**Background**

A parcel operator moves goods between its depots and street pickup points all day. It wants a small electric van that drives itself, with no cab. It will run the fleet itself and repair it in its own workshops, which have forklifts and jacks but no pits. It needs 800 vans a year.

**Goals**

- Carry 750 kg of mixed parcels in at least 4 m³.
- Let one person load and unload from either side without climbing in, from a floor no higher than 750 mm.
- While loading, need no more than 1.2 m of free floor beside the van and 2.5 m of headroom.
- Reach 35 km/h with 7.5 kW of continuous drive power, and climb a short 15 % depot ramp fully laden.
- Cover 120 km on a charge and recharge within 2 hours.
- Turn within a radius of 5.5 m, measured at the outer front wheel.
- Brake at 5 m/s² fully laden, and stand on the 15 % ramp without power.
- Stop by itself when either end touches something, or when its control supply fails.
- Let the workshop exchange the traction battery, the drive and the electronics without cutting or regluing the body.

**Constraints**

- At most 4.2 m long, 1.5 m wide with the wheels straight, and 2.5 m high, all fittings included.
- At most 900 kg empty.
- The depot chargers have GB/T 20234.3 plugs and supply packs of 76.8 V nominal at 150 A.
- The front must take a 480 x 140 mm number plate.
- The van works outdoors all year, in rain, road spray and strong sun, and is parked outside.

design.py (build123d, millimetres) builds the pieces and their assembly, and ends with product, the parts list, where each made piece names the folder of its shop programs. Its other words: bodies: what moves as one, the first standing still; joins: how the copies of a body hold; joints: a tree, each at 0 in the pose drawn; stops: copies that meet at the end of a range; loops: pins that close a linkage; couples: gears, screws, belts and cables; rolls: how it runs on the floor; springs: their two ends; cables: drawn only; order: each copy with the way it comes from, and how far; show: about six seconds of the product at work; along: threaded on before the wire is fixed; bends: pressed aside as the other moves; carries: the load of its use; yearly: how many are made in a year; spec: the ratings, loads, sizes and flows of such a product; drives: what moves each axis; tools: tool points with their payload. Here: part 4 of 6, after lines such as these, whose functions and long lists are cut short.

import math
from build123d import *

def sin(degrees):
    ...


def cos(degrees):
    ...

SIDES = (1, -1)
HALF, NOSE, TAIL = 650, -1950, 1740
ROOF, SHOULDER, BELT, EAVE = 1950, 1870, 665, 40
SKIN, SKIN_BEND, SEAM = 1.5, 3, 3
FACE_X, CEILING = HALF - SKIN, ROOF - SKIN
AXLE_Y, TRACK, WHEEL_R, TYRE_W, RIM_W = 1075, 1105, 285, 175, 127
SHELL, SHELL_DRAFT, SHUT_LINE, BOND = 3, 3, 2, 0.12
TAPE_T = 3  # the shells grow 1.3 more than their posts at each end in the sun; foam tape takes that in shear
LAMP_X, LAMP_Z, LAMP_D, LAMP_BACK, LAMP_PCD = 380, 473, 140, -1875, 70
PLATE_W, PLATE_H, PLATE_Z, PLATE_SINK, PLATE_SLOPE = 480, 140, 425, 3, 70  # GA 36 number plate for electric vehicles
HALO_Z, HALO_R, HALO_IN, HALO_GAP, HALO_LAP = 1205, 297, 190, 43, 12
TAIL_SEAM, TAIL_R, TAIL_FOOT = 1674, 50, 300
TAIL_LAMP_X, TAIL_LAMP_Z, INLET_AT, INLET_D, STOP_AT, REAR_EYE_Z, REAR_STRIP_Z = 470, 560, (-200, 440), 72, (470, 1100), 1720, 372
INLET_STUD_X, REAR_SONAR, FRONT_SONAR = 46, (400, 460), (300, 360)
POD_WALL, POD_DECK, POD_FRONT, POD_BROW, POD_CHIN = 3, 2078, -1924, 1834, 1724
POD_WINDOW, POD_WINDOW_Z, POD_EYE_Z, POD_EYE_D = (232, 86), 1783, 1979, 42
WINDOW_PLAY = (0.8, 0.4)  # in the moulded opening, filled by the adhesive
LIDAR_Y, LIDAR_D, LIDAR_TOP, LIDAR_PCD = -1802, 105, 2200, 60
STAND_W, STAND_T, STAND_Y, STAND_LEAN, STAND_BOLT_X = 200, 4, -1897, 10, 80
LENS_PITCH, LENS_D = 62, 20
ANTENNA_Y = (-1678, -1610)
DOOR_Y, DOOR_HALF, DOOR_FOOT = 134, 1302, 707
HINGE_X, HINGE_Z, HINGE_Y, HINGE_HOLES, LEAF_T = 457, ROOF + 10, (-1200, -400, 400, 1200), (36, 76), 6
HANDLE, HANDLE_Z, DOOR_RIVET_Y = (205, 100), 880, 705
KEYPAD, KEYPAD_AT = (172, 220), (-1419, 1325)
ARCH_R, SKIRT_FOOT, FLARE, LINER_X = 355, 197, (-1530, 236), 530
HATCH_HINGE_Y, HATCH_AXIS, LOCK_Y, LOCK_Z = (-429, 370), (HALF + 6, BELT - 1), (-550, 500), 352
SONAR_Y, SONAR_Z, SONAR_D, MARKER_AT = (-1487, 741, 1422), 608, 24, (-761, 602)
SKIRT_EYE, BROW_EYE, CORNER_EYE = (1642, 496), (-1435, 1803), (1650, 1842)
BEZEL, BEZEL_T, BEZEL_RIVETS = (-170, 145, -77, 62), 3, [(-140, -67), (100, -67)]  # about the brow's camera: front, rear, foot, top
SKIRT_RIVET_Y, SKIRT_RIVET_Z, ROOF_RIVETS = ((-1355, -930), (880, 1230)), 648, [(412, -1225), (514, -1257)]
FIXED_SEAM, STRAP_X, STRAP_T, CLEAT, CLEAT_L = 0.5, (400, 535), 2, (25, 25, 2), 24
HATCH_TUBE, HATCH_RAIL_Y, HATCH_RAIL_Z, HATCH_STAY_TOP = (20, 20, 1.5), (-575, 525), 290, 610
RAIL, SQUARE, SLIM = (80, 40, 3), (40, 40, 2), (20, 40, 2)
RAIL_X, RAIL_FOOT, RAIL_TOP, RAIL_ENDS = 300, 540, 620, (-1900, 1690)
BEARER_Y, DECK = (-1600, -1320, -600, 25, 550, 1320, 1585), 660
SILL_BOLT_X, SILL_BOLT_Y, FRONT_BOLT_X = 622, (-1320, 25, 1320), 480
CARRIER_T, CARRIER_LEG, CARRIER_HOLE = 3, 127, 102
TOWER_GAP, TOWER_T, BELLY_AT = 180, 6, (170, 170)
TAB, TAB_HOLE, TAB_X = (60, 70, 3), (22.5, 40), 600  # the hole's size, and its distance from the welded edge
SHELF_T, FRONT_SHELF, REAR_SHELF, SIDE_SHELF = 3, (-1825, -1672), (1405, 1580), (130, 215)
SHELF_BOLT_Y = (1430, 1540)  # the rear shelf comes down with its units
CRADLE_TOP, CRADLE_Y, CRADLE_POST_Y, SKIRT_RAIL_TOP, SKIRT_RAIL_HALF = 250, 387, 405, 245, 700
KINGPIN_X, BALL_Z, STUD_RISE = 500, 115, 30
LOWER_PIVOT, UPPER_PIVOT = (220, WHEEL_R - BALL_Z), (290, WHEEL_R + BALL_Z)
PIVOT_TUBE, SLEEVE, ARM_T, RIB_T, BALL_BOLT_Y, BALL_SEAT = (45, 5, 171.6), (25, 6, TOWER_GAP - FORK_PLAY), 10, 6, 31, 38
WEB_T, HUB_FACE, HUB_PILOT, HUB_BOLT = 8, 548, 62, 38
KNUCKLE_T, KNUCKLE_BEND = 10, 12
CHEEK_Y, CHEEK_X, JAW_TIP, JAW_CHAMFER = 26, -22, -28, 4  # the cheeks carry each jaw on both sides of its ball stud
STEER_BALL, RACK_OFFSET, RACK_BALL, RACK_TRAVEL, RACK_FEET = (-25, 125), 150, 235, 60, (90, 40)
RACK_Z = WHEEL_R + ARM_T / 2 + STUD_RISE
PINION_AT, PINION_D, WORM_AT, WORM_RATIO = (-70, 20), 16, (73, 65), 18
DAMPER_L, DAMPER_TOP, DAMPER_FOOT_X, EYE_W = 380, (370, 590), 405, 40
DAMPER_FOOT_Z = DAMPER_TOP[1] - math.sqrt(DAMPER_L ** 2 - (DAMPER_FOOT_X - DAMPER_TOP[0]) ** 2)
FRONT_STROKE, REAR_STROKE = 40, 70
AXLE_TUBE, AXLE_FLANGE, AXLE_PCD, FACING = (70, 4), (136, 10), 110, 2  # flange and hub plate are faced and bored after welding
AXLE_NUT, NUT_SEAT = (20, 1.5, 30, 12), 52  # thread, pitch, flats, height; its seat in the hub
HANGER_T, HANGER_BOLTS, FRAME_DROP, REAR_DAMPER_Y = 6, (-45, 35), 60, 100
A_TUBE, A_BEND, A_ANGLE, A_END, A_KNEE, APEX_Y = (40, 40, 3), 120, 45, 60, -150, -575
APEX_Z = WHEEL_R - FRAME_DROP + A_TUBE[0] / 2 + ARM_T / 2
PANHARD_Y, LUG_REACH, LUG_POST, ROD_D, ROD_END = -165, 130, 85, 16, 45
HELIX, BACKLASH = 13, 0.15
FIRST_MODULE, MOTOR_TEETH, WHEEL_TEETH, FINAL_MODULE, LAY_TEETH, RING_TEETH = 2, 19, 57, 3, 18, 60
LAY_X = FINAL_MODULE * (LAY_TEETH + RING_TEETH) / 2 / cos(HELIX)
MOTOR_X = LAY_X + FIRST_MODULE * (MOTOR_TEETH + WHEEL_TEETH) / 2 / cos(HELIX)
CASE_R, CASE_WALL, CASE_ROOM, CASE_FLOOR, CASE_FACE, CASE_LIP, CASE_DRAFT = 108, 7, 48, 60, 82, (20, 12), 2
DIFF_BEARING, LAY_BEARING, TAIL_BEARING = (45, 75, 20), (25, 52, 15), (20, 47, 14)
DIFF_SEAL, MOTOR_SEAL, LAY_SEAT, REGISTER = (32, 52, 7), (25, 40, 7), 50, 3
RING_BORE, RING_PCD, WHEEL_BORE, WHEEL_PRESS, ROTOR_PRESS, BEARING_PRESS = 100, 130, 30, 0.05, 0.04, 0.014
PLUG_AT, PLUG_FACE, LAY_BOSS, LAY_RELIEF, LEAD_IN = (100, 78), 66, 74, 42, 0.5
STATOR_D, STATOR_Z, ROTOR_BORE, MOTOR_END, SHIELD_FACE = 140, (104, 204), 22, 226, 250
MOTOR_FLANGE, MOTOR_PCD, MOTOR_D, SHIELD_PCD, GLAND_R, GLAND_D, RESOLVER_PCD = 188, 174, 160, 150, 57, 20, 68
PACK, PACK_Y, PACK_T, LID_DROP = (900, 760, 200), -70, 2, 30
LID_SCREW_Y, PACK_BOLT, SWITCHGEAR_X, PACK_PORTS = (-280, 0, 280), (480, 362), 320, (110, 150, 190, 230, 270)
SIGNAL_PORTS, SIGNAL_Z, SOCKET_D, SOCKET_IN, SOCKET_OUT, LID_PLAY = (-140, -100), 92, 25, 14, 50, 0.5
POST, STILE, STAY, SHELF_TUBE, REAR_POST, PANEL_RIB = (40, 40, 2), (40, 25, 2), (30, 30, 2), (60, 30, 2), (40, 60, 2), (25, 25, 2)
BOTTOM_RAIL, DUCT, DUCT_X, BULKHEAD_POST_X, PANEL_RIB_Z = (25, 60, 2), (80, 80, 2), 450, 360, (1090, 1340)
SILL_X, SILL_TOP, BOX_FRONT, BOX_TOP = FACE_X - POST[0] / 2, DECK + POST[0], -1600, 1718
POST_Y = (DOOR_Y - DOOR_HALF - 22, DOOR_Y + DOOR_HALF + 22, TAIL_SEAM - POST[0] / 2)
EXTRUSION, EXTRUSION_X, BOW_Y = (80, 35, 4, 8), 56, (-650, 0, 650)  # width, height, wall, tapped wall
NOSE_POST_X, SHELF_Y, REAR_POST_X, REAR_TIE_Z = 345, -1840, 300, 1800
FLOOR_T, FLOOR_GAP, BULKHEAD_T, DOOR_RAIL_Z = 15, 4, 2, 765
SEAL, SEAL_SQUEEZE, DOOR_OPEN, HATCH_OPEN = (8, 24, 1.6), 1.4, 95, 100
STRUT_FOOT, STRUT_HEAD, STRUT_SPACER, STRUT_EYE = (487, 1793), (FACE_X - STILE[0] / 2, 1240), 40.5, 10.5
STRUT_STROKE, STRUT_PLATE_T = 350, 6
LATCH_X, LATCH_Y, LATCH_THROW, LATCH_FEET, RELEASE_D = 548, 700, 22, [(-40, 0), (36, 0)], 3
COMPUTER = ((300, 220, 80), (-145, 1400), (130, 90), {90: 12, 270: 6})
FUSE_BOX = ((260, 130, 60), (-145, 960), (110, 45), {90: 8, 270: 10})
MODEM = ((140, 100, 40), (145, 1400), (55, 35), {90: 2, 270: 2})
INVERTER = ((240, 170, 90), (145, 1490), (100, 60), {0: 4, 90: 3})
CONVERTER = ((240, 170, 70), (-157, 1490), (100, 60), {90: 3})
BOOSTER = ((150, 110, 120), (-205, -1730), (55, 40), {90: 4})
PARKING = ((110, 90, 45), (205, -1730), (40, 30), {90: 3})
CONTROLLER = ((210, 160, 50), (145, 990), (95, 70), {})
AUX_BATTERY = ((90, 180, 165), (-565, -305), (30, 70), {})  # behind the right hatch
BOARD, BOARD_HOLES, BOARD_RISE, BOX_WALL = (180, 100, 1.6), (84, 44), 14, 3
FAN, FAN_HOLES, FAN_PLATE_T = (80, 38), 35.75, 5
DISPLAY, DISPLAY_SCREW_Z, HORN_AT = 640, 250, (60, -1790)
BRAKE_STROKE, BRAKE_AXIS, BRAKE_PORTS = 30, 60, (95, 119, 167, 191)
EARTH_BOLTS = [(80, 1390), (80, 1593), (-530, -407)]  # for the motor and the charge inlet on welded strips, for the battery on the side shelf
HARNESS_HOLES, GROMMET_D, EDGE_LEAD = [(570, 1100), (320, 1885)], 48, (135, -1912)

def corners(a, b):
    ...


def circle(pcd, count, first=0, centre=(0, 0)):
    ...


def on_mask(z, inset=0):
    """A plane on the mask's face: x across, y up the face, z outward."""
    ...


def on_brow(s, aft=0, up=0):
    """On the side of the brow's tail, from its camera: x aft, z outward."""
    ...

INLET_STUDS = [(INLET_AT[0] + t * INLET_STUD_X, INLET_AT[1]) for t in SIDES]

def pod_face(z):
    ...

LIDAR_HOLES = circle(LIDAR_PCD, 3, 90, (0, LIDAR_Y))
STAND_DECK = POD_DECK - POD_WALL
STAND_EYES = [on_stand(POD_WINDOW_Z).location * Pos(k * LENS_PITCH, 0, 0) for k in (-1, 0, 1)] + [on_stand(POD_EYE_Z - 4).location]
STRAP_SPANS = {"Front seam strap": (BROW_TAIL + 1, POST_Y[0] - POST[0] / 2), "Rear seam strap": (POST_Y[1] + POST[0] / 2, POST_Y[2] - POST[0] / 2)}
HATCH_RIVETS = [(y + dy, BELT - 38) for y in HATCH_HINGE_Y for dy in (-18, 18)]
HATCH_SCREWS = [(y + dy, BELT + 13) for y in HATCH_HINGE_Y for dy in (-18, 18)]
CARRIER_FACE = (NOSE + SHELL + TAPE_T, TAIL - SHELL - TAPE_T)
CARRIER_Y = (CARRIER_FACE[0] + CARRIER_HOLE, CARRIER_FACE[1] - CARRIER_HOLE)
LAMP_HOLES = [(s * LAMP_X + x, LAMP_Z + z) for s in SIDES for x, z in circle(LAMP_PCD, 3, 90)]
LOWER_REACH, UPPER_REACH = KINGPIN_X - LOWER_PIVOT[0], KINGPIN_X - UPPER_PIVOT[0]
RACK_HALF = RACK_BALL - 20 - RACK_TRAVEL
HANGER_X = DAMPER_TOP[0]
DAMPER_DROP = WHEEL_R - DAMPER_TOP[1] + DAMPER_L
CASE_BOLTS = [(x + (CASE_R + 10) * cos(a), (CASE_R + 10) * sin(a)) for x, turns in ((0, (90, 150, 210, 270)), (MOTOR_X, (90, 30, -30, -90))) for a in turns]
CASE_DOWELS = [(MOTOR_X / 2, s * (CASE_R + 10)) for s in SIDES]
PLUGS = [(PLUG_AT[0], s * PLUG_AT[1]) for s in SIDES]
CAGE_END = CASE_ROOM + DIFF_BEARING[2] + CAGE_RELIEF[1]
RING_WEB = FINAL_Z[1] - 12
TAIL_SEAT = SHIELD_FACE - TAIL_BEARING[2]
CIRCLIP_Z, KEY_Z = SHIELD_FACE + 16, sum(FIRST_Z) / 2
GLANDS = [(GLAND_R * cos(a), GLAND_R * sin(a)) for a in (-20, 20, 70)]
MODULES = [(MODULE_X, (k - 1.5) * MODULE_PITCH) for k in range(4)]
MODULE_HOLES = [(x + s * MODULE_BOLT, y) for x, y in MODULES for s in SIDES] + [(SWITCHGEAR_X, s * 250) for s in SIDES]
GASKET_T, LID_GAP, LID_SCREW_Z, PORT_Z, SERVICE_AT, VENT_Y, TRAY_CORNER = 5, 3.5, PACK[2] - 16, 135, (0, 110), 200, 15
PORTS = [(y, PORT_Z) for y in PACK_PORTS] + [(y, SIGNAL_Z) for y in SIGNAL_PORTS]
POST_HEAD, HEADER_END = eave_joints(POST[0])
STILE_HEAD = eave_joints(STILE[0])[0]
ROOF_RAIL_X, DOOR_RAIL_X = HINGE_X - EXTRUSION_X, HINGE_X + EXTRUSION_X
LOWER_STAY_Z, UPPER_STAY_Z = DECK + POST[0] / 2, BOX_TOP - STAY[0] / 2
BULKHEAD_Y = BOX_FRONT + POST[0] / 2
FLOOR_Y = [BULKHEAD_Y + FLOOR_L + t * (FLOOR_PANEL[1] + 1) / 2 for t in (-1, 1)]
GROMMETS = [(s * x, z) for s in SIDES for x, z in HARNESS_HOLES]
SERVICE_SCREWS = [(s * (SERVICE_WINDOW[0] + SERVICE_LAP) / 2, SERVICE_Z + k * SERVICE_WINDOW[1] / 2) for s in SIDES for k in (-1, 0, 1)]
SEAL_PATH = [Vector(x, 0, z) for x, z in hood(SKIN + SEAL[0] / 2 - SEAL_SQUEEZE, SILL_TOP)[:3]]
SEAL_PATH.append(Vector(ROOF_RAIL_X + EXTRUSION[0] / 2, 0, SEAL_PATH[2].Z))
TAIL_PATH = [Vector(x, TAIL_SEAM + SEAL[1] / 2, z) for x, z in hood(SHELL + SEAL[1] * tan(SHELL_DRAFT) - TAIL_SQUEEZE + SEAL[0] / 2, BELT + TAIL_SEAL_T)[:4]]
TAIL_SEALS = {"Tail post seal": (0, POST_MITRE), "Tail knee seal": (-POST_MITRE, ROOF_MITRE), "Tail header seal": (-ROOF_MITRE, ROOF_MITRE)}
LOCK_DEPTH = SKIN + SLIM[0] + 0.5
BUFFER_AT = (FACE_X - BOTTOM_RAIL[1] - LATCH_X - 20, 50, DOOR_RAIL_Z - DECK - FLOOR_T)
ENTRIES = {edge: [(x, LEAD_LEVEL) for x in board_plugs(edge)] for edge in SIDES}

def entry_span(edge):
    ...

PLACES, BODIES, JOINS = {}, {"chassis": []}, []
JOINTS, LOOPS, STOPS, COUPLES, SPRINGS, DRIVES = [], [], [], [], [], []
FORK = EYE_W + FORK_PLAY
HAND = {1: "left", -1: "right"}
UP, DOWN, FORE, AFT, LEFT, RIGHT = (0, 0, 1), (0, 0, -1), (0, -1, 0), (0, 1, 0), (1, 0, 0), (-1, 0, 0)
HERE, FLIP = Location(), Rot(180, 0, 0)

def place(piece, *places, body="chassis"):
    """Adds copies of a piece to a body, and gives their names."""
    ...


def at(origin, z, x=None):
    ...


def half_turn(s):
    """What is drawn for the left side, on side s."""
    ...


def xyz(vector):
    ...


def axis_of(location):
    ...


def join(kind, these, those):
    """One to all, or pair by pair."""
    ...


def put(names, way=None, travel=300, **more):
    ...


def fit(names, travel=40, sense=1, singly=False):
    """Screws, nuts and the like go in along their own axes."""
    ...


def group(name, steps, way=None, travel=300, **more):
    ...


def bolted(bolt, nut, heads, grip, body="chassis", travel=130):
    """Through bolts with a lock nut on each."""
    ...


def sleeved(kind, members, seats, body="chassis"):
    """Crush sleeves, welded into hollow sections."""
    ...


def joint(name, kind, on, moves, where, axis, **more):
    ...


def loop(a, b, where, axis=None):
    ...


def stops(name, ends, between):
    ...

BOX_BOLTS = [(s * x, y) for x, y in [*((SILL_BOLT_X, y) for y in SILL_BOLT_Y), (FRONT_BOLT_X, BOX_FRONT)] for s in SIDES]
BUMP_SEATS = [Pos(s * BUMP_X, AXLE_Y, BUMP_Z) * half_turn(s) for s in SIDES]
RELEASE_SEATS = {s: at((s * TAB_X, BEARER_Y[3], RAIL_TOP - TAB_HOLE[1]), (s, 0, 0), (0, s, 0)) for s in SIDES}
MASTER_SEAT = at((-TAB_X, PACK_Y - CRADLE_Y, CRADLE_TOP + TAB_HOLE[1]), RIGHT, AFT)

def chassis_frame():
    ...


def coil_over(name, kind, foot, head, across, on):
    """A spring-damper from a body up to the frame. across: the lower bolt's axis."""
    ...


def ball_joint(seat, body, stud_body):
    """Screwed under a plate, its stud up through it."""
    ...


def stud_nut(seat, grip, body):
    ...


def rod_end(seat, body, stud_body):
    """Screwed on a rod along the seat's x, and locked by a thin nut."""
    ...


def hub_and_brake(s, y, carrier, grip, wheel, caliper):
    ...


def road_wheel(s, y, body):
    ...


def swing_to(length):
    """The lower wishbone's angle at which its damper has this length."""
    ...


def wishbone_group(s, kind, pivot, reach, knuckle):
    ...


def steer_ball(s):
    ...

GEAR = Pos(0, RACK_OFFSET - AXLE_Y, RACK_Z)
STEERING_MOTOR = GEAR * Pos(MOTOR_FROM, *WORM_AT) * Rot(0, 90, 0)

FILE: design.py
def steering_gear():
    housing, rack = place("Steering housing", GEAR), place("Steering rack", GEAR, body="rack")
    pinion = place("Steering pinion", GEAR * Pos(*PINION_AT, 0), body="steering pinion")
    motor, rotor = place("Steering motor", STEERING_MOTOR), place("Steering rotor", STEERING_MOTOR, body="steering rotor")
    unit, ends = housing + rack + pinion + motor + rotor + place("Rack bellows", *(GEAR * Rot(0, 90 * s, 0) * Pos(0, 0, RACK_HALF) for s in SIDES)), []
    for s in SIDES:
        inner, body = (GEAR * Pos(s * RACK_BALL, 0, 0)).position, f"{HAND[s]} tie rod"
        way = (steer_ball(s) - inner).normalized()
        unit += place("Tie rod", at(inner, way), body=body)
        ends += rod_end(at(steer_ball(s), DOWN, -way), body, f"{HAND[s]} knuckle")
        joint(body, "ball", "rack", body, inner, way)
        loop(body, f"{HAND[s]} knuckle", steer_ball(s))
    JOINTS.insert(0, {"name": "steering", "type": "slide", "on": "chassis", "moves": "rack", "at": xyz(GEAR.position), "axis": LEFT, "range": [-RACK_TRAVEL, RACK_TRAVEL]})
    joint("steering pinion", "hinge", "chassis", "steering pinion", (GEAR * Pos(*PINION_AT, 0)).position, UP)
    joint("steering rotor", "hinge", "chassis", "steering rotor", STEERING_MOTOR.position, LEFT)
    stops("steering", (-RACK_TRAVEL, RACK_TRAVEL), rack + housing)
    COUPLES.append({"follows": "steering pinion", "drive": "steering", "ratio": round(360 / math.pi / PINION_D, 3), "between": pinion + rack, "unit": True})
    COUPLES.append({"follows": "steering rotor", "drive": "steering pinion", "ratio": WORM_RATIO, "between": rotor + pinion, "unit": True})
    DRIVES.append({"joint": "steering", "by": motor + rotor, "rated": 5000, "peak": 6000, "speed": 60})
    screws = place("Steering gear bolt", *(at((x, TOWER_GAP / 2 - AXLE_Y, RACK_Z + z), FORE) for x, z in corners(*RACK_FEET)))
    return group("steering gear", put(unit) + ends, [[0, 60, 0], [0, 0, -500]]) + fit(screws, 30)


def front_corner(s):
    side = HAND[s]
    knuckle, corner = f"{side} knuckle", Pos(s * KINGPIN_X, -AXLE_Y, WHEEL_R) * Rot(0, 90 - 90 * s, 0)
    upper, upper_steps, upper_nut, upper_ball = wishbone_group(s, "Upper", UPPER_PIVOT, UPPER_REACH, knuckle)
    lower, lower_steps, lower_nut, lower_ball = wishbone_group(s, "Lower", LOWER_PIVOT, LOWER_REACH, knuckle)
    travel = [swing_to(DAMPER_L + t * FRONT_STROKE) for t in SIDES]
    joint(f"{side} front suspension", "hinge", "chassis", lower, (s * LOWER_PIVOT[0], -AXLE_Y, LOWER_PIVOT[1]), (0, -s, 0), range=travel)
    joint(upper, "hinge", "chassis", upper, (s * UPPER_PIVOT[0], -AXLE_Y, UPPER_PIVOT[1]), (0, -s, 0))
    joint(f"{side} kingpin", "ball", lower, knuckle, lower_ball, UP)
    loop(upper, knuckle, upper_ball)
    hang, foot_bolt, damper = coil_over(f"{side} front", "Front", (s * DAMPER_FOOT_X, -AXLE_Y, DAMPER_FOOT_Z), (s * DAMPER_TOP[0], -AXLE_Y, DAMPER_TOP[1]), FORE, lower)
    stops(f"{side} front suspension", travel, damper)
    plate, arm = place("Knuckle", corner, body=knuckle), place("Steering arm" if s > 0 else "Right steering arm", corner, body=knuckle)
    cheeks = place("Knuckle cheek", *(corner * Pos(0, t * CHEEK_Y, 0) for t in SIDES), body=knuckle)
    join("weld", plate, arm + cheeks)
    join("weld", arm, cheeks[:1])
    upright = group(knuckle, put(plate) + put(cheeks, (-s, 0, 0), 100) + put(arm, (-s, 0, 0), 100) + hub_and_brake(s, -AXLE_Y, knuckle, KNUCKLE_T, f"{side} front wheel", "Front caliper"), [[0, 0, -35], [s * 300, 0, 0]])
    return upper_steps + hang + upright + upper_nut + stud_nut(at(steer_ball(s), DOWN), ARM_T, knuckle) + lower_steps + lower_nut + foot_bolt


AXLE = "rear axle"
CASE = at((0, AXLE_Y, WHEEL_R), LEFT, AFT)
LAY, MOTOR = CASE * Pos(LAY_X, 0, 0), CASE * Pos(MOTOR_X, 0, 0)


def bearing(kind, seat, shaft, body):
    inner = place(f"{kind} inner ring", seat, body=body)
    join("press", inner, shaft)
    return put(inner + place(f"{kind} outer ring", seat, body=AXLE), axis_of(seat), 260)


def screwed_in(seat, module, teeth, hand):
    """A helical gear turns as it slides into mesh."""
    return {"lead": round(hand * math.pi * module * teeth / sin(HELIX), 1), "at": xyz(seat.position)}


def reducer():
    far = CASE * FLIP
    near_case, far_case = place("Motor side case", CASE, body=AXLE), place("Far side case", far, body=AXLE)
    shaft = place("Motor shaft", MOTOR * Rot(0, 0, -180 / LAY_TEETH * WHEEL_TEETH / MOTOR_TEETH), body="motor rotor")
    layshaft, lay_wheel, key = (place(name, LAY * Rot(0, 0, 180 / LAY_TEETH), body="layshaft") for name in ("Layshaft", "Lay wheel", "Key"))
    shims = place("Cup shim", *(seat * Pos(0, 0, CASE_ROOM + DIFF_BEARING[2]) for seat in (CASE, far)), body=AXLE)
    carrier, ring = place("Differential carrier", CASE, body="differential"), place("Ring gear", CASE, body="differential")
    side_gears = [place("Side gear", Pos(0, AXLE_Y, WHEEL_R) * Rot(0, 90 * s, 0), body=f"{HAND[s]} rear wheel")[0] for s in SIDES]
    spiders = place("Spider gear", *(CASE * Rot(90 * t, 0, 0) for t in SIDES), body="differential")
    ring_screws = place("Ring gear screw", *(CASE * Pos(*p, RING_WEB) * FLIP for p in circle(RING_PCD, 6)), body="differential")
    join("press", lay_wheel, layshaft)
    steps = put(near_case) + put(shims[:1], RIGHT, 80) + group("motor shaft", put(shaft) + bearing("Bearing 6205", MOTOR * Pos(0, 0, LAY_SEAT), shaft, "motor rotor"), RIGHT)
    motor_seal, rotor = place("Motor seal", MOTOR * Pos(0, 0, CASE_FACE - REGISTER - 8), body=AXLE), place("Rotor", MOTOR, body="motor rotor")
    join("press", rotor, shaft)  # while the case is still open, with the shaft's pinion end on the anvil, so that no bearing takes the force
    steps += fit(motor_seal, 230) + put(rotor, LEFT, 200)
    lay = put(layshaft) + put(key, Plane(PLACES["Key"][0]).x_dir, 30) + put(lay_wheel, LEFT, 80) + bearing("Bearing NJ205", LAY * Pos(0, 0, LAY_SEAT), layshaft, "layshaft")
    steps += group("layshaft", lay, RIGHT, 100, **screwed_in(LAY, FIRST_MODULE, WHEEL_TEETH, -1))
    diff = put(carrier + side_gears + spiders) + put(ring, RIGHT, 170) + fit(ring_screws)
    diff += [step for seat in (CASE, far) for step in bearing("Bearing 32009", seat * Pos(0, 0, CASE_ROOM), carrier, "differential")]
    steps += group("differential", diff, RIGHT, 270, **screwed_in(CASE, FINAL_MODULE, RING_TEETH, 1))
    dowels = place("Case dowel", *(CASE * Pos(*p, -10) for p in CASE_DOWELS), body=AXLE)
    seals = place("Axle seal", *(seat * Pos(0, 0, CAGE_END) for seat in (CASE, far)), body=AXLE)
    join("press", dowels, near_case)
    join("press", seals + motor_seal, near_case + far_case + near_case)
    steps += bearing("Bearing NJ205", LAY * FLIP * Pos(0, 0, LAY_SEAT), layshaft, "layshaft") + put(dowels, RIGHT, 40) + put(shims[1:], RIGHT, 120) + put(far_case, RIGHT, 190)
    # The joint between the cases is laid in anaerobic sealant
    steps += fit(place("Case screw", *(CASE * Pos(*p, CASE_LIP[1]) for p in CASE_BOLTS), body=AXLE)) + fit(seals, 230)
    steps += fit(place("Oil plug", *(far * Pos(*p, PLUG_FACE) for p in PLUGS), body=AXLE))
    for name, seat in (("differential", CASE), ("layshaft", LAY), ("motor rotor", MOTOR)):
        joint(name, "hinge", AXLE, name, seat.position, LEFT)
    COUPLES.extend({"follows": f"{HAND[s]} rear wheel", "drive": "differential", "ratio": 1, "between": [gear, *carrier], "unit": True} for s, gear in zip(SIDES, side_gears))
    COUPLES.append({"follows": "layshaft", "drive": "differential", "ratio": -RING_TEETH / LAY_TEETH, "between": layshaft + ring})
    COUPLES.append({"follows": "motor rotor", "drive": "layshaft", "ratio": -WHEEL_TEETH / MOTOR_TEETH, "between": shaft + lay_wheel})
    return steps + traction_motor(shaft, rotor)


def traction_motor(shaft, rotor):
    spacer, stator = place("Rotor spacer", MOTOR, body="motor rotor"), place("Stator", MOTOR, body=AXLE)
    windings = place("End winding", MOTOR * Pos(0, 0, STATOR_Z[0]) * FLIP, MOTOR * Pos(0, 0, STATOR_Z[1]), body=AXLE)
    housing, shield = place("Motor housing", MOTOR, body=AXLE), place("End shield", MOTOR, body=AXLE)
    resolver = place("Resolver rotor", MOTOR * Pos(0, 0, SHIELD_FACE), body="motor rotor")
    join("press", resolver, shaft)
    join("glue", stator, housing)  # hot, the aluminium grows 0.12 more than the iron, which would loosen a press fit
    screws = lambda name, points, z: fit(place(name, *(MOTOR * Pos(*p, z) for p in points), body=AXLE), 30)
    steps = put(spacer, LEFT, 100) + group("stator", put(housing) + put(stator + windings, LEFT, 200), LEFT, 250) + screws("Motor screw", circle(MOTOR_PCD, 4, 45), CASE_FACE + 10)
    steps += put(shield, LEFT, 80) + screws("Shield screw", circle(SHIELD_PCD, 4, 45), TAIL_SEAT) + bearing("Bearing 6204", MOTOR * Pos(0, 0, TAIL_SEAT), shaft, "motor rotor")
    circlip = place("Circlip", MOTOR * Pos(0, 0, CIRCLIP_Z), body="motor rotor")
    join("snap", circlip, shaft)
    steps += put(resolver, LEFT, 40) + put(circlip, LEFT, 20) + put(place("Resolver", MOTOR * Pos(0, 0, SHIELD_FACE), body=AXLE), LEFT, 40) + screws("Resolver screw", circle(RESOLVER_PCD, 3), SHIELD_FACE + 4)
    # 95 N m peak and 30 N m rated through 10:1, up to 7.5 kW rated and 15 kW peak; the brake is the parking motors of the rear calipers
    DRIVES.append({"joint": "differential", "by": stator + rotor, "rated": 290, "peak": 910, "speed": 2340, "brake": True})
    return steps + screws("Cable gland", GLANDS, TAIL_SEAT)


def rear_axle():
    centre, apex = Pos(0, AXLE_Y, WHEEL_R), Pos(0, AXLE_Y + APEX_Y, APEX_Z)
    panhard = {s: Vector(s * RAIL_X, AXLE_Y + PANHARD_Y, RACK_Z) for s in SIDES}
    ends = {1: at(panhard[1], UP, RIGHT), -1: at(panhard[-1], DOWN, LEFT)}
    joint("rear suspension", "ball", "chassis", AXLE, apex.position, UP, range={"tilt": [-5.9, 5.9], "lean": [-6, 6]})
    joint("panhard rod", "ball", "chassis", "panhard rod", panhard[1], LEFT)
    loop("panhard rod", AXLE, panhard[-1])
    link = put(place("Panhard rod", at((0, *tuple(panhard[1])[1:]), LEFT), body="panhard rod")) + rod_end(ends[1], "panhard rod", "chassis") + rod_end(ends[-1], "panhard rod", AXLE)
    before, axle, after = group("panhard rod", link, DOWN) + stud_nut(ends[1], ARM_T, "chassis"), reducer(), []
    for s in SIDES:
        out, along, wheel = (s, 0, 0), centre * Rot(0, 90 * s, 0), f"{HAND[s]} rear wheel"
        axle_tube, flange = place("Axle tube", along, body=AXLE), place("Axle flange", along * Pos(0, 0, CASE_FACE), body=AXLE)
        hangers = place("Hanger", *(centre * Pos(s * (HANGER_X + t * (FORK + HANGER_T) / 2), 0, 0) for t in (-1, 1)), body=AXLE)
        plate = place("Hub plate", centre * Pos(s * HUB_FACE, 0, 0) * Rot(0, 90 - 90 * s, 0), body=AXLE)
        lug = place("Stud lug", Pos(panhard[-1] - Vector(0, 0, STUD_RISE)) * Rot(0, 0, 90) * FLIP, body=AXLE) if s < 0 else []
        join("weld", axle_tube, flange + hangers + plate + lug)
        weldment = put(axle_tube) + put(flange, (-s, 0, 0), 40) + put(hangers[:1], out, 250) + put(hangers[1:], out, 200) + put(plate, out, 40) + (put(lug, FORE, 40) if lug else [])
        axle += group(f"{HAND[s]} axle tube", weldment, out) + fit(place("Axle screw", *(along * Pos(*p, CASE_FACE + AXLE_FLANGE[1]) for p in circle(AXLE_PCD, 4, 45)), body=AXLE), singly=True)
        axle += put(place("Half shaft", along, body=wheel), out, 620) + hub_and_brake(s, AXLE_Y, AXLE, WEB_T, wheel, "Rear caliper")
        axle += fit(place("Axle nut", along * Pos(0, 0, HUB_FACE + NUT_SEAT), body=wheel))
        y = AXLE_Y + REAR_DAMPER_Y
        hang, foot_bolt, _ = coil_over(f"{HAND[s]} rear", "Rear", (s * HANGER_X, y, WHEEL_R - DAMPER_DROP), (s * HANGER_X, y, DAMPER_TOP[1]), (-s, 0, 0), AXLE)
        before, after = before + hang, after + foot_bolt
    frame, plate = place("A-frame", centre * Pos(0, 0, -FRAME_DROP), body=AXLE), place("Apex plate", apex * Rot(0, 0, 90), body=AXLE)
    join("weld", frame, plate)
    sleeves = sleeved("Arm sleeve", frame, [at((s * HANGER_X, AXLE_Y + y, WHEEL_R - FRAME_DROP), (s, 0, 0)) for s in SIDES for y in HANGER_BOLTS], AXLE)
    axle += group("A-frame", put(frame) + sleeves + put(plate, UP, 40) + ball_joint(apex * Rot(0, 0, 90), AXLE, "chassis"), DOWN)
    heads = [at((s * (HANGER_X - FORK / 2 - HANGER_T), AXLE_Y + y, WHEEL_R - FRAME_DROP), (-s, 0, 0)) for s in SIDES for y in HANGER_BOLTS]
    axle += bolted("Eye bolt", "Nut M12", heads, FORK + 2 * HANGER_T, AXLE, 75)
    before += fit(place("Bump rubber", *(seat * FLIP for seat in BUMP_SEATS)))
    return before + group(AXLE, axle, DOWN, 500) + stud_nut(apex, ARM_T, "chassis") + stud_nut(ends[-1], ARM_T, AXLE) + after


PACK_AT = Pos(0, PACK_Y, CRADLE_TOP)


def battery():
    end = lambda s, y, z, out=0: PACK_AT * at((s * (PACK[0] / 2 + out), y, z), (s, 0, 0))
    tray, lugs = place("Battery tray", PACK_AT), place("Battery lug", *(PACK_AT * Pos(s * PACK[0] / 2, t * PACK_BOLT[1], 0) * half_turn(s) for s in SIDES for t in SIDES))
    nuts = place("Clinch nut", *(end(s, y, LID_SCREW_Z, -PACK_T) * FLIP for s in SIDES for y in LID_SCREW_Y))
    gasket = place("Lid gasket", PACK_AT * Pos(0, 0, PACK[2] + LID_GAP - GASKET_T))
    angles = place("Tray corner", *(PACK_AT * Pos(s * (PACK[0] / 2 - PACK_T), t * (PACK[1] / 2 - PACK_T), 0) * Rot(0, 0, 90 * k) for k, (s, t) in enumerate(((-1, -1), (1, -1), (1, 1), (-1, 1)))))
    lid = place("Battery lid", PACK_AT * Pos(0, 0, PACK[2] + LID_GAP + PACK_T) * FLIP)
    join("weld", tray, lugs + angles)
    join("press", tray, nuts)
    join("glue", lid, gasket)
    ports, vent = [end(1, *p) for p in PORTS], end(-1, VENT_Y, PORT_Z)
    steps = put(tray) + put(angles, UP) + put(lugs[:2], LEFT, 60) + put(lugs[2:], RIGHT, 60) + fit(nuts, 20)
    steps += fit(place("Converter socket", ports[0]) + place("Power socket", *ports[1:5]) + place("Signal socket", *ports[5:]) + place("Pack vent", vent))
    steps += fit(place("Socket nut", *(p * Pos(0, 0, -PACK_T) * FLIP for p in ports)) + place("Gland nut", vent * Pos(0, 0, -PACK_T) * FLIP), 20)
    steps += fit(place("Service plug", end(1, *SERVICE_AT)), 60) + fit(place("Service plug nut", end(1, *SERVICE_AT, -PACK_T) * FLIP), 30)
    steps += put(place("Cell module", *(PACK_AT * Pos(*p, PACK_T) for p in MODULES)) + place("Switchgear", PACK_AT * Pos(SWITCHGEAR_X, 0, PACK_T)), UP)
    steps += fit(place("Module screw", *(PACK_AT * Pos(*p, 0) * FLIP for p in MODULE_HOLES))) + group("battery lid", put(lid) + put(gasket, DOWN, 50), UP, 80)
    steps += fit(place("Cover screw", *(end(s, y, LID_SCREW_Z, PACK_T + LID_PLAY) for s in SIDES for y in LID_SCREW_Y)))
    return group("battery", steps, [[0, 0, 5], [1300, 0, 0]]) + bolted("Battery bolt", "Nut M10", [PACK_AT * Pos(*p, 4) for p in corners(*PACK_BOLT)], 4 + RAIL[1], travel=70)


def mounted(piece, unit, seat, t, extra=()):
    """An electrical unit, screwed on from behind its plate."""
    screws = place("Unit screw", *(seat * Pos(*p, -t) * FLIP for p in corners(*unit[2])))
    return put(place(piece, seat) + list(extra), axis_of(seat), 200) + fit(screws, 25)


def on_front_shelf(unit):
    return Pos(*unit[1], RAIL_TOP + SHELF_T)


AUX_SEAT = Pos(*AUX_BATTERY[1], SKIRT_RAIL_TOP + SHELF_T)


def under_rear_shelf(unit):
    return Pos(*unit[1], RAIL_FOOT - SHELF_T) * FLIP


COMB_Y = [y - SQUARE[0] / 2 for y in BEARER_Y[1:-1]]


def chassis_units():
    booster = on_front_shelf(BOOSTER)
    plunger = place("Brake plunger", booster, body="brake plunger")
    joint("brake", "slide", "chassis", "brake plunger", (booster * Pos(0, 0, BRAKE_AXIS)).position, LEFT, range=[0, BRAKE_STROKE])
    DRIVES.append({"joint": "brake", "by": ["Brake actuator-1", *plunger], "rated": 3500, "peak": 3900, "speed": 80})
    steps = mounted("Brake actuator", BOOSTER, booster, SHELF_T, plunger) + mounted("Auxiliary battery", AUX_BATTERY, AUX_SEAT, SHELF_T)
    steps += mounted("Parking brake controller", PARKING, on_front_shelf(PARKING), SHELF_T)
    for piece, face in [("Master switch", MASTER_SEAT), *(("Door release", seat) for seat in RELEASE_SEATS.values())]:
        steps += fit(place(piece, face * Pos(0, 0, -TAB[2])), 35, -1) + fit(place("Control nut", face), 35)
    steps += put(place("Horn", Pos(*HORN_AT, RAIL_TOP + SHELF_T)), UP) + fit(place("Unit screw", Pos(*HORN_AT, RAIL_TOP) * FLIP), 25)
    shelf = put(place("Rear shelf", Pos(0, 0, RAIL_FOOT - SHELF_T)))
    shelf += mounted("Inverter", INVERTER, under_rear_shelf(INVERTER), SHELF_T) + mounted("Converter", CONVERTER, under_rear_shelf(CONVERTER), SHELF_T)
    steps += group("rear shelf", shelf, DOWN, 200)
    steps += bolted("Carrier bolt", "Nut M10", [Pos(s * RAIL_X, y, RAIL_FOOT - SHELF_T) * FLIP for s in SIDES for y in SHELF_BOLT_Y], RAIL[0] + SHELF_T)
    combs = place("Harness comb", *(at((0, y, 0), FORE, LEFT) for y in COMB_Y[:-1])) + place("Rear harness comb", at((0, COMB_Y[-1], 0), FORE, LEFT))
    join("glue", combs, [f"Bearer-{k + 2}" for k in range(len(combs))])
    heads = [Pos(*p, RAIL_FOOT) for p in EARTH_BOLTS[:2]] + [Pos(*EARTH_BOLTS[2], SKIRT_RAIL_TOP) * FLIP]
    steps = bolted("Earth bolt", "Nut M6", heads, SHELF_T, travel=25) + steps + put(combs, UP)
    lamps = [at((s * LAMP_X, LAMP_BACK, LAMP_Z), FORE, LEFT) for s in SIDES]
    lamp_bar = put(place("Lamp bar", HERE)) + [step for seat in lamps for step in put(place("Headlamp", seat) + place("Headlamp lens", seat), FORE, 100)]
    lamp_bar += fit(place("Lamp screw", *(at((x, LAMP_BACK + CARRIER_T, z), AFT) for x, z in LAMP_HOLES)), 20)
    carriers, bracket = place("Bumper carrier", *(Pos(0, y, RAIL_FOOT) * half_turn(s) for s, y in zip(SIDES, CARRIER_FACE))), place("Inlet bracket", HERE)
    join("weld", bracket, carriers[1:])
    steps += put(carriers[:1], DOWN) + group("rear carrier", put(carriers[1:]) + put(bracket, DOWN, 50), DOWN) + group("lamp bar", lamp_bar, DOWN)
    for y, under in zip(CARRIER_Y, (2 * CARRIER_T, CARRIER_T)):
        steps += bolted("Carrier bolt", "Nut M10", [Pos(s * RAIL_X, y, RAIL_FOOT - under) * FLIP for s in SIDES], RAIL[0] + under)
    return steps


DUCT_AT = Pos(DUCT_X, BOX_FRONT - (POST[0] + DUCT[0]) / 2, 0)

def box_frame():
    sill_z = DECK + POST[0] / 2
    sills = [place(f"{HAND[s].title()} sill", Pos(s * SILL_X, 0, sill_z))[0] for s in SIDES]
    crosses = place("Cross tube", Pos(0, BOX_FRONT, sill_z), Pos(0, POST_Y[2], sill_z), Pos(0, BOX_FRONT, BOX_TOP - POST[0] / 2), Pos(0, POST_Y[2], REAR_TIE_Z))
    headers = place("Header", *(at((0, y, HEADER_END.Z), way, UP) for y, way in zip(POST_Y, (RIGHT, LEFT, LEFT))))
    rails = place("Roof rail", *(Pos(s * ROOF_RAIL_X, DOOR_Y, CEILING) * half_turn(s) for s in SIDES))
    bows = place("Roof bow", *(Pos(0, DOOR_Y + y, CEILING - STAY[0] / 2) for y in BOW_Y))
    rear_posts = place("Rear post", *(Pos(s * REAR_POST_X, TAIL_SEAM + REAR_POST[1] / 2, 0) for s in SIDES))
    lower, upper = (place(f"{kind} stay", *(Pos(s * NOSE_POST_X, 0, z) for s in SIDES)) for kind, z in (("Lower", LOWER_STAY_Z), ("Upper", UPPER_STAY_Z)))
    nose_posts = place("Nose post", *(on_mask(HALO_Z, SHELL + TAPE_T + STAY[0] / 2).location * Pos(s * NOSE_POST_X, 0, 0) for s in SIDES))
    shelf = place("Sensor shelf", Pos(0, SHELF_Y, UPPER_STAY_Z))
    uprights, knees, door_posts = [], [], []
    for k, s in enumerate(SIDES):
        posts = place("Post", *(Pos(s * SILL_X, y, 0) * half_turn(s) for y in POST_Y))
        front = place("Front post", Pos(s * SILL_X, BOX_FRONT, 0))
        knee = place("Knee", *(Pos(0, y, 0) * half_turn(s) * at(POST_HEAD, HEADER_END - POST_HEAD, (sin(EAVE), 0, cos(EAVE))) for y in POST_Y))
        join("weld", sills[k:k + 1], crosses[:2] + posts + front)
        join("weld", front + posts[2:], crosses[2:])
        join("weld", posts, knee)
        join("weld", headers, knee)
        join("weld", rails[k:k + 1], headers[:2] + bows)
        join("weld", rear_posts[k:k + 1], crosses[1::2])
        join("weld", nose_posts[k:k + 1], [lower[k], upper[k]])
        uprights, knees, door_posts = uprights + posts + front, knees + knee, door_posts + posts[:2]
    join("weld", crosses[::2], lower + upper)
    join("weld", shelf, upper)
    steps = put(sills[:1]) + put(crosses[:2], RIGHT) + put(sills[1:], RIGHT) + put(uprights, UP) + put(crosses[2:3], FORE) + put(crosses[3:], AFT) + put(knees, UP) + put(headers, UP)
    steps += put(rails, UP) + put(bows, UP) + put(rear_posts, AFT) + put(lower + upper, FORE) + put(nose_posts, FORE) + put(shelf, UP)
    backing, duct = place("Bulkhead post", *(Pos(s * BULKHEAD_POST_X, BOX_FRONT, 0) for s in SIDES)), place("Air duct", DUCT_AT)
    fan_plate = place("Fan plate", DUCT_AT * Pos(0, 0, BOX_TOP))
    for cross in crosses[::2]:
        join("weld", [cross], backing + duct)
    join("weld", duct, fan_plate)
    straps = [place(name, *(Pos(0, 0, CEILING - STRAP_T / 2) * Rot(0, 90 - 90 * s, 0) for s in SIDES)) for name in STRAP_SPANS]
    join("weld", 2 * headers[:1] + 2 * headers[1:2] + 2 * headers[2:], straps[0] + 2 * straps[1])
    cleats = place("Skirt cleat", *(on_side(s, y, DECK, -SKIN) * FLIP for s in SIDES for y in sum(SKIRT_RIVET_Y, ())))
    join("weld", sills, cleats)
    steps += put(backing, AFT) + put(duct, FORE) + put(fan_plate + straps[0] + straps[1], UP, 60) + put(cleats, DOWN, 60)
    floor = [place(name, Pos(0, y, DECK))[0] for name, y in zip(("Floor panel", "Rear floor panel"), FLOOR_Y)]
    join("glue", floor, [f"Bearer-{k}" for k in (2, 3, 4, 5, 6, 7)])
    heads = [Pos(*p, SILL_TOP) for p in BOX_BOLTS]
    steps += sleeved("Box sleeve", len(SILL_BOLT_Y) * sills + 2 * crosses[:1], [Pos(*p, sill_z) for p in BOX_BOLTS])
    plates = place("Strut plate", *(Pos(0, y + t * (POST[0] - STRUT_PLATE_T) / 2, 0) * half_turn(s) for s in SIDES for y, t in zip(POST_Y, SIDES)))
    for members in (door_posts, knees[:2] + knees[3:5], 2 * headers[:2]):
        join("weld", plates, members)
    steps += put(plates, AFT, 60)
    tops = [(y, POST[0]) for y in POST_Y[:2]] + [(DOOR_Y + y, STAY[0]) for y in BOW_Y]
    clips = place("Cable clip", *(Pos(s * HARNESS_HOLES[1][0], y, CEILING - depth) for y, depth in tops for s in SIDES))
    join("glue", headers[:2] + bows, clips)
    steps += put(clips, DOWN, 30) + sleeved("Shelf sleeve", shelf, [Pos(s * STAND_BOLT_X, SHELF_Y, UPPER_STAY_Z) for s in SIDES])
    liners = place("Arch liner", *(Pos(s * LINER_X, y, 0) for y in (-AXLE_Y, AXLE_Y) for s in SIDES))
    join("glue", floor, liners)
    fan = DUCT_AT * Pos(0, 0, BOX_TOP + FAN_PLATE_T)
    steps += fit(place("Fan", fan), 60) + fit(place("Fan screw", *(fan * Pos(*p, FAN[1]) for p in corners(FAN_HOLES, FAN_HOLES))), 50)
    return put(floor, UP) + put(liners[::2], LEFT) + put(liners[1::2], RIGHT) + group("box frame", steps, UP, 600) + bolted("Sill bolt", "Nut M8", heads, POST[0] + SQUARE[0])


def camera(face, t):
    """Through a panel of thickness t, from behind; a ring on its barrel holds it."""
    return fit(place("Camera", face * Pos(0, 0, -t)), 40, -1) + fit(place("Lens ring", face), 20)


def studded(piece, face, points, t, body="chassis"):
    return fit(place(piece, face, body=body), 80) + fit(place("Nut M5", *(face * Pos(*p, -t) * FLIP for p in points), body=body), 20)


def on_side(s, y, z, out=0):
    """On a side's skin: z outward, y up."""
    return at((s * (HALF + out), y, z), (s, 0, 0), (0, s, 0))


def on_tail(x, z):
    return at((x, TAIL, z), AFT, RIGHT)


def on_bulkhead(x, z):
    return at((x, BULKHEAD_Y, z), FORE, LEFT)


def on_panel(x, z):
    return on_bulkhead(x, z) * Pos(0, 0, -BULKHEAD_T)


def nose_electronics():
    back = on_mask(HALO_Z, SHELL + TAPE_T + STAY[0]).location
    steps = put(place("Display", back), [[0, 80, 0], [900, 0, 0]]) + fit(place("Tapping screw", *(back * Pos(*p, -3) * FLIP for p in corners(NOSE_POST_X, DISPLAY_SCREW_Z))), 20)
    bulkhead, panel, seat = place("Bulkhead", HERE), place("Service panel", on_panel(0, 0)), on_panel(*CONTROLLER[1])
    panel_nuts = place("Clinch nut", *(on_bulkhead(*p) for p in SERVICE_SCREWS))
    ribs = place("Panel rib", *(Pos(0, BULKHEAD_Y + 2 * BULKHEAD_T + PANEL_RIB[0] / 2, z) for z in PANEL_RIB_Z))
    join("glue", panel, ribs)
    join("press", bulkhead, panel_nuts)
    join("glue", bulkhead, ["Front post-1", "Front post-2", "Bulkhead post-1", "Bulkhead post-2", "Cross tube-1", "Cross tube-3"])
    wall, lid = put(panel) + put(ribs, AFT, 40) + mounted("Controller case", CONTROLLER, seat, BULKHEAD_T), seat * Pos(0, 0, CONTROLLER[0][2])
    wall += fit(place("Controller gland", *(seat * at((x, entry_span(edge)[0], z), (0, edge, 0), LEFT) for edge in SIDES for x, z in ENTRIES[edge])), 20)
    wall += fit(place("Controller board", seat * Pos(0, 0, BOARD_RISE)), 60) + fit(place("Board screw", *(seat * Pos(*p, BOARD_RISE + BOARD[2]) for p in corners(*BOARD_HOLES))))
    wall += fit(place("Controller gasket", lid)) + fit(place("Controller cover", lid)) + fit(place("Cover screw", *(lid * Pos(*p, BOX_WALL) for p in corners(*CONTROLLER[2]))))
    for piece, unit in (("Computer", COMPUTER), ("Fuse box", FUSE_BOX), ("Modem", MODEM)):
        wall += mounted(piece, unit, on_panel(*unit[1]), BULKHEAD_T)
    steps += group("bulkhead", put(bulkhead) + fit(place("Grommet", *(on_bulkhead(*p) for p in GROMMETS)), 20) + fit(panel_nuts, 20), [[0, 130, 0], [0, 0, 1400]])
    return steps + group("service panel", wall, [[0, 170, 0], [0, 0, 1400]]) + fit(place("Cover screw", *(on_panel(*p) * Pos(0, 0, -BULKHEAD_T) * FLIP for p in SERVICE_SCREWS)))


def door(s):
    body, side, out = f"{HAND[s]} door", HAND[s], (s, 0, 0)
    middle, stile_x, reach = Pos(0, DOOR_Y, 0) * half_turn(s), STILE_HEAD.X, DOOR_HALF + 2
    seals, edge = [], reach - SEAL[1]
    for (name, member), start, end in zip((("Post seal", "Post"), ("Knee seal", "Knee"), ("Header seal", "Header")), SEAL_PATH, SEAL_PATH[1:]):
        ends = place(name, *(middle * Pos(0, s * t * (edge + SEAL[1] / 2), 0) * at(start, end - start, Vector(AFT).cross(end - start)) for t in (-1, 1)))
        join("glue", ends, [f"{member}-{k + 3 * (s < 0 and member != 'Header')}" for k in (1, 2)])
        seals += put(ends, (s, 0, 1), 60)
    long_seals = place("Long seal", middle * at(SEAL_PATH[0] + Vector(0, -edge, SEAL[1] / 2), AFT, LEFT), middle * at(SEAL_PATH[3] + Vector(SEAL[1] / 2, -edge, 0), AFT, UP))
    join("glue", long_seals, [f"{side.title()} sill-1", f"Roof rail-{1 + (s < 0)}"])
    steps, bolts, buffers, drawn = seals + put(long_seals, out), [], [], {}
    for t, name in ((-1, f"{side} latch"), (1, f"{side} rear latch")):
        seat = Pos(0, t * LATCH_Y, 0) * middle * Pos(LATCH_X, 0, DECK + FLOOR_T)
        latch, bolt, feet = place("Latch body", seat), place("Latch bolt", seat, body=f"{name} bolt"), [seat * Pos(*p, 0) for p in LATCH_FEET]
        steps += put(latch + bolt, UP) + fit(place("Latch screw", *(p * Pos(0, 0, 4) for p in feet))) + fit(place("Floor washer", *(p * Pos(0, 0, -FLOOR_T) * FLIP for p in feet)), 20)
        steps += fit(place("Nut M6", *(p * Pos(0, 0, -FLOOR_T - 1.6) * FLIP for p in feet)), 20)
        bolts, buffers, drawn[name] = bolts + bolt, buffers + place("Door buffer", seat * at(BUFFER_AT, LEFT)), LATCH_THROW
        joint(name, "slide", "chassis", f"{name} bolt", seat.position, DOWN, range=[0, LATCH_THROW])
        DRIVES.append({"joint": name, "by": latch + bolt, "rated": 60, "peak": 100, "speed": 60})
    steps += put(buffers, out)

    top = place("Door top rail", middle * Pos(DOOR_RAIL_X, 0, CEILING), body=body)
    bottom = place("Door bottom rail", middle * Pos(FACE_X - BOTTOM_RAIL[1] / 2, 0, DOOR_RAIL_Z), body=body)
    stiles = place("Door stile", *(middle * Pos(stile_x, y, 0) for y in HINGE_Y), body=body)
    knees = place("Door knee", *(middle * Pos(0, y, 0) * at(STILE_HEAD, (-cos(EAVE), 0, sin(EAVE)), (sin(EAVE), 0, cos(EAVE))) for y in HINGE_Y), body=body)
    strikers, skin = place("Striker", *(middle * Pos(LATCH_X, s * t * LATCH_Y, DOOR_RAIL_Z - 2) for t in (-1, 1)), body=body), place("Door skin", middle, body=body)
    join("weld", bottom, stiles + strikers)
    join("weld", stiles, knees)
    join("weld", top, knees)
    join("glue", skin, top + bottom + stiles)
    wing = put(bottom) + put(stiles, UP) + put(knees, UP) + put(top, (-s, 0, 0)) + put(strikers, (-s, 0, 0), 60)
    wing += sleeved("Stile sleeve", stiles, [middle * at((stile_x, y, STRUT_HEAD[1]), AFT) for y in HINGE_Y], body) + put(skin, (s, 0, 1))
    wing += fit(place("Door rivet", *(on_side(s, DOOR_Y + t * DOOR_RIVET_Y, DOOR_RAIL_Z) for t in SIDES), body=body))
    wing += studded("Door handle", on_side(s, DOOR_Y, HANDLE_Z), [(t * (HANDLE[0] / 2 - 10), 0) for t in SIDES], SKIN, body)
    hinge, anchors = (s * HINGE_X, DOOR_Y, HINGE_Z), []
    joint(body, "hinge", "chassis", body, hinge, (0, -s, 0), range=[0, DOOR_OPEN], after=drawn, holds_by=bolts[:1] + strikers[:1])
    peg = middle * at((stile_x, HINGE_Y[1] + STILE[1] / 2, STRUT_HEAD[1]), AFT)
    eye = (peg * Pos(0, 0, STRUT_SPACER + STRUT_EYE / 2)).position
    wing += fit(place("Stile bolt", peg * Pos(0, 0, -STILE[1]) * FLIP, body=body), 100) + fit(place("Strut bush", peg, body=body), 80)
    wing += put(place("Pull strap", Pos(eye), body=f"{side} strap"), axis_of(peg), 40) + fit(place("Nut M8", peg * Pos(0, 0, STRUT_SPACER + STRUT_EYE), body=body), 20)
    joint(f"{side} strap", "hinge", body, f"{side} strap", eye, (0, s, 0), slack=True)
    for t, end in ((-1, "front"), (1, "rear")):
        strut, strut_rod, y = f"{side} {end} strut", f"{side} {end} strut rod", DOOR_Y + t * (reach - STRUT_SPACER - STRUT_EYE / 2)
        foot, head = Vector(s * STRUT_FOOT[0], y, STRUT_FOOT[1]), Vector(s * STRUT_HEAD[0], y, STRUT_HEAD[1])
        way, grip, back = (head - foot).normalized(), STRUT_SPACER + STRUT_EYE, STRUT_SPACER + STRUT_EYE / 2
        unit = place("Strut tube", at(foot, way, Vector(AFT).cross(way)), body=strut) + place("Strut rod", at(head, way, Vector(AFT).cross(way)), body=strut_rod)
        upper, lower = at(head, (0, t, 0)) * Pos(0, 0, -back), at(foot, (0, -t, 0)) * Pos(0, 0, -back)
        pin, nut = fit(place("Stile bolt", upper * Pos(0, 0, -STILE[1]) * FLIP, body=body), 100), fit(place("Nut M8", upper * Pos(0, 0, grip), body=body), 20)
        wing += pin + fit(place("Strut bush", upper, body=body), 80) + put(unit, (0, t, 0), 40) + nut + fit(place("Strut bush", lower), 20, -1)
        anchors += fit(place("Anchor bolt", lower * Pos(0, 0, -STRUT_PLATE_T) * FLIP), 125) + put(place("Nut M8", lower * Pos(0, 0, grip)), [[0, -20 * t, 0], [-400 * s, 0, -300]])
        joint(strut, "hinge", "chassis", strut, foot, AFT)
        joint(strut_rod, "slide", strut, strut_rod, foot, way)
        loop(strut_rod, body, head, AFT)
        stops(body, [DOOR_OPEN], unit)
    stops(body, [0], bottom + buffers[:1])
    steps += group(body, wing, [[0, 0, 30], [s * 400, 0, 0]])
    for y in HINGE_Y:
        pin = middle * Pos(HINGE_X, y, HINGE_Z)
        steps += put(place("Hinge roof leaf", pin * half_turn(-1)) + place("Hinge door leaf", pin, body=body), UP, 60)
    for t, holder in ((-1, "chassis"), (1, body)):
        steps += fit(place("Hinge screw", *(middle * Pos(HINGE_X + t * dx, y, ROOF + LEAF_T) for y in HINGE_Y for dx in HINGE_HOLES), body=holder))
    return steps + anchors


def sonar(face, t):
    return fit(place("Sonar", face), 50) + fit(place("Sonar nut", face * Pos(0, 0, -t) * FLIP), 40)


def side_panels(s):
    side, out, flat, k = HAND[s], (s, 0, 0), Pos(FACE_X if s > 0 else -HALF, 0, 0), int(s < 0)
    sill, posts = f"{side.title()} sill-1", [f"Post-{n + 3 * k}" for n in (1, 2, 3)]
    front, rear = place(f"{side.title()} front panel", HERE), place(f"{side.title()} rear panel", HERE)
    strip, skirts = place("Sill strip", flat), [place(f"{part} skirt", flat) for part in ("Front", "Middle", "Rear")]
    join("glue", front, [sill, posts[0], f"Front post-{k + 1}", "Header-1", f"Front seam strap-{k + 1}"])
    join("glue", rear, [sill, *posts[1:], "Header-2", "Header-3", f"Rear seam strap-{k + 1}"])
    join("glue", strip + skirts[0] + skirts[1] + skirts[2], [sill])
    join("glue", skirts[0] + skirts[1] + skirts[1] + skirts[2], [f"Skirt post-{2 * k + 1}", f"Skirt rail-{k + 1}", f"Keeper post-{2 * k + 2}", f"Skirt post-{2 * k + 2}"])
    keypad = studded("Keypad", on_side(s, *KEYPAD_AT), [(0, t * (KEYPAD[1] / 2 - 10)) for t in SIDES], SKIN) if s < 0 else []
    steps = group(f"{side} front panel", put(front) + keypad, out) if keypad else put(front, out)
    corner = studded("Corner camera", at((s * HALF, *CORNER_EYE), out, AFT), [(-35, t * 15) for t in SIDES], SKIN)
    steps += group(f"{side} rear panel", put(rear) + corner, out) + put(strip, out)
    for part, skirt, y in zip(("front", "middle", "rear"), skirts, SONAR_Y):
        steps += group(f"{side} {part} skirt", put(skirt) + sonar(on_side(s, y, SONAR_Z), SKIN) + (camera(on_side(s, *SKIRT_EYE), SKIN) if part == "rear" else []), out)
    return steps + fit(place("Door rivet", *(on_side(s, y, SKIRT_RIVET_Z) for y in sum(SKIRT_RIVET_Y, ())), Pos(s * ROOF_RIVETS[1][0], ROOF_RIVETS[1][1], ROOF)))


def hatch(s):
    side, out, body = HAND[s], (s, 0, 0), f"{HAND[s]} hatch"
    panel, marker = place("Hatch", Pos(FACE_X if s > 0 else -HALF, 0, 0), body=body), place("Side marker", on_side(s, *MARKER_AT), body=body)
    x = s * (FACE_X - HATCH_TUBE[0] / 2)
    rail, stays = place("Hatch rail", Pos(x, 0, HATCH_RAIL_Z), body=body), place("Hatch stay", *(Pos(x, y, 0) for y in HATCH_HINGE_Y), body=body)
    join("weld", rail, stays)
    join("glue", panel, marker + rail + stays)
    steps, hung, locks, cams = put(rail) + put(stays, UP, 40) + put(panel, out, 40) + fit(marker), [], {}, []
    for y in HATCH_HINGE_Y:
        pin = Pos(s * HATCH_AXIS[0], y, HATCH_AXIS[1]) * half_turn(s)
        leaves = place("Hatch fixed leaf", pin) + place("Hatch moving leaf", pin, body=body)
        steps += put(leaves, out, 40)
    steps += fit(place("Hatch rivet", *(on_side(s, *p, 3) for p in HATCH_RIVETS), body=body))
    keepers = [f"Keeper post-{n + 2 * (s < 0)}" for n in (1, 2)]
    joint(body, "hinge", "chassis", body, pin.position, (0, -s, 0), range=[0, HATCH_OPEN], after=locks, holds_by=cams)
    for y, end, keeper in zip(LOCK_Y, ("front", "rear"), keepers):
        name, seat = f"{side} {end} lock", at((s * HALF, y, LOCK_Z), out, (0, math.copysign(1, y), 0))
        lock, cam = place("Lock body", seat, body=body) + place("Lock spindle", seat, body=name), place("Lock cam", seat * Pos(0, 0, -LOCK_DEPTH - 3), body=name)
        steps += put(lock, out, 50) + fit(place("Lock nut", seat * Pos(0, 0, -SKIN) * FLIP, body=body))
        hung += fit(cam, 20, -1) + fit(place("Cover screw", seat * Pos(0, 0, -LOCK_DEPTH - 3) * FLIP, body=name))
        joint(name, "hinge", body, name, seat.position, out, range=[0, 90], holds_by=lock)
        stops(name, (0, 90), lock)
        locks[name], cams[:] = 90, cam + [keeper]
    stops(body, [0], panel + keepers[:1])
    stops(body, [HATCH_OPEN], leaves)
    return group(body, steps, out) + fit(place("Tapping screw", *(on_side(s, *p, 3) for p in HATCH_SCREWS))) + hung


def roof_and_nose():
    roof, cap, brow, mask = place("Roof", Pos(0, 0, CEILING)), place("Roof cap", HERE), place("Brow", HERE), place("Mask", HERE)
    stand, pod, bumper = place("Sensor stand", HERE), place("Pod", HERE), place("Front bumper", HERE)
    antennas = place("Antenna", *(Pos(0, y, ROOF) for y in ANTENNA_Y))
    window = at((0, POD_FRONT + 1.5, POD_WINDOW_Z - WINDOW_PLAY[1] / 2 + BOND), FORE, LEFT)  # bedded on the opening's lower edge
    eyes = place("Eye glass", *(window * Pos(k * LENS_PITCH, 0, -POD_WALL) for k in (-1, 0, 1)))
    glass = place("Pod window", window) + place("Eye glass", at((0, pod_face(POD_EYE_Z).origin.Y + 5, POD_EYE_Z), FORE))
    halo_lens, bar = place("Halo lens", on_mask(HALO_Z).location), place("Light bar", HERE)
    plate, strip = place("Number plate", at((0, NOSE + PLATE_SINK, PLATE_Z), FORE, LEFT)), place("Front contact strip", HERE)
    join("glue", roof, ["Header-1", "Header-2", "Header-3", "Roof rail-1", "Roof rail-2", "Roof bow-1", "Roof bow-2", "Roof bow-3", "Rear seam strap-1", "Rear seam strap-2"])
    join("glue", brow, ["Bulkhead-1"])
    join("glue", cap, brow + ["Header-1", "Front seam strap-1", "Front seam strap-2"] + antennas + pod)  # the pod is held by the lidar's screws and only bedded in butyl, which peels
    join("glue", pod, glass)
    join("glue", glass[:1], eyes)
    tapes = place("Mask tape", *(on_mask(HALO_Z, SHELL + TAPE_T).location * Pos(s * NOSE_POST_X, -15, 0) for s in SIDES))
    tapes += place("Bumper tape", at((0, CARRIER_FACE[0], RAIL_FOOT + 40), FORE, LEFT))
    join("glue", tapes, ["Nose post-1", "Nose post-2", "Bumper carrier-1"])
    join("glue", mask, tapes[:2] + halo_lens + bar)
    join("glue", bumper, tapes[2:] + plate + strip)
    steps = put(brow)
    for s in SIDES:
        face = on_brow(s)
        steps += camera(face.location, SHELL) + put(place("Brow bezel", face.offset(BEZEL_T / 2).location * Rot(90 - 90 * s, 0, 0)), face.z_dir, 30)
        steps += fit(place("Bezel rivet", *(on_brow(s, *p).offset(BEZEL_T).location for p in BEZEL_RIVETS)))
    steps = put(tapes, FORE, 30) + group("brow", steps, UP) + put(cap, UP) + put(antennas, UP) + fit(place("Door rivet", *(Pos(s * ROOF_RIVETS[0][0], ROOF_RIVETS[0][1], ROOF) for s in SIDES)))
    steps += group("sensor stand", put(stand) + [step for eye in STAND_EYES for step in camera(eye, STAND_T)], (0, -0.3, 1), 400)
    steps += bolted("Stand bolt", "Nut M6", [Pos(s * STAND_BOLT_X, SHELF_Y, BOX_TOP + STAND_T) for s in SIDES], STAND_T + STAY[0], travel=50)
    lidar = [place(f"Lidar {part}", Pos(0, LIDAR_Y, POD_DECK))[0] for part in ("base", "body", "window")]
    steps += group("pod", put(pod) + put(glass, FORE, 30) + put(eyes, FORE, 30), (0, -0.2, 1), 400) + put(lidar, UP) + fit(place("Lidar screw", *(Pos(*p, STAND_DECK - STAND_T) * FLIP for p in LIDAR_HOLES)), 20)
    sonars = [step for s in SIDES for step in sonar(at((s * FRONT_SONAR[0], NOSE, FRONT_SONAR[1]), FORE, LEFT), SHELL)]
    steps += group("mask", put(mask) + put(halo_lens + bar, FORE, 200), FORE, 400) + group("front bumper", put(bumper) + put(plate, FORE, 30) + put(strip, (0, -1, -1), 60) + sonars, FORE, 400)
    return put(roof, UP), steps


def tail():
    cap, bumper, strip = place("Tail cap", HERE), place("Rear bumper", HERE), place("Rear contact strip", on_tail(0, REAR_STRIP_Z))
    tapes = place("Tail tape", *(at((s * REAR_POST_X, CARRIER_FACE[1], (DECK + REAR_TIE_Z) / 2 + 15), AFT, RIGHT) for s in SIDES))
    tapes += place("Bumper tape", at((0, CARRIER_FACE[1], RAIL_FOOT + 40), AFT, RIGHT))
    join("glue", tapes, ["Rear post-1", "Rear post-2", "Bumper carrier-2"])
    join("glue", cap, tapes[:2])
    join("glue", bumper, tapes[2:] + strip)
    rim = []
    for name, start, end, members in zip(TAIL_SEALS, TAIL_PATH, TAIL_PATH[1:], (["Post-3", "Post-6"], ["Knee-3", "Knee-6"], ["Header-3"])):
        seat = at(start, end - start, Vector(AFT).cross(end - start))
        lengths = place(name, *(Pos(0, start.Y, 0) * half_turn(s) * Pos(0, -start.Y, 0) * seat for s in SIDES[:len(members)]))
        join("glue", lengths, members)
        rim += put(lengths, AFT, 40)
    upper = put(cap) + camera(on_tail(0, REAR_EYE_Z), SHELL) + fit(place("Stop button", on_tail(*STOP_AT)), 60) + fit(place("Stop button nut", on_tail(*STOP_AT) * Pos(0, 0, -SHELL) * FLIP), 60)
    lower = put(bumper) + fit(strip) + [step for s in SIDES for step in sonar(on_tail(s * REAR_SONAR[0], REAR_SONAR[1]), SHELL)]
    lower += [step for s in SIDES for step in studded("Tail lamp", on_tail(s * TAIL_LAMP_X, TAIL_LAMP_Z), [(t * 70, 0) for t in SIDES], SHELL)]
    seal = place("Tail seal", Pos(0, 0, BELT))
    join("glue", seal, ["Cross tube-2"])
    inlet = fit(place("Charge inlet", on_tail(*INLET_AT)), 80)
    inlet += put(place("Nut M5", *(on_tail(*p) * Pos(0, 0, -SHELL - CARRIER_T) * FLIP for p in INLET_STUDS)), [[0, -80, 0], [0, 0, -300]])
    return put(seal, AFT, 100) + rim + put(tapes, AFT, 30) + group("tail cap", upper, AFT) + group("rear bumper", lower, AFT) + inlet


ORDER = chassis_frame() + steering_gear() + front_corner(1) + front_corner(-1) + rear_axle() + chassis_units() + battery() + box_frame() + nose_electronics()
roof_steps, nose_steps = roof_and_nose()
ORDER += roof_steps + door(1) + door(-1) + side_panels(1) + side_panels(-1) + nose_steps + tail() + hatch(1) + hatch(-1)
WHEELS = [(s, y, f"{HAND[s]} {end} wheel") for y, end in ((-AXLE_Y, "front"), (AXLE_Y, "rear")) for s in SIDES]
ORDER += [step for wheel in WHEELS for step in road_wheel(*wheel)]


def copies(name, piece):
    return [where * piece for where in PLACES[name]]
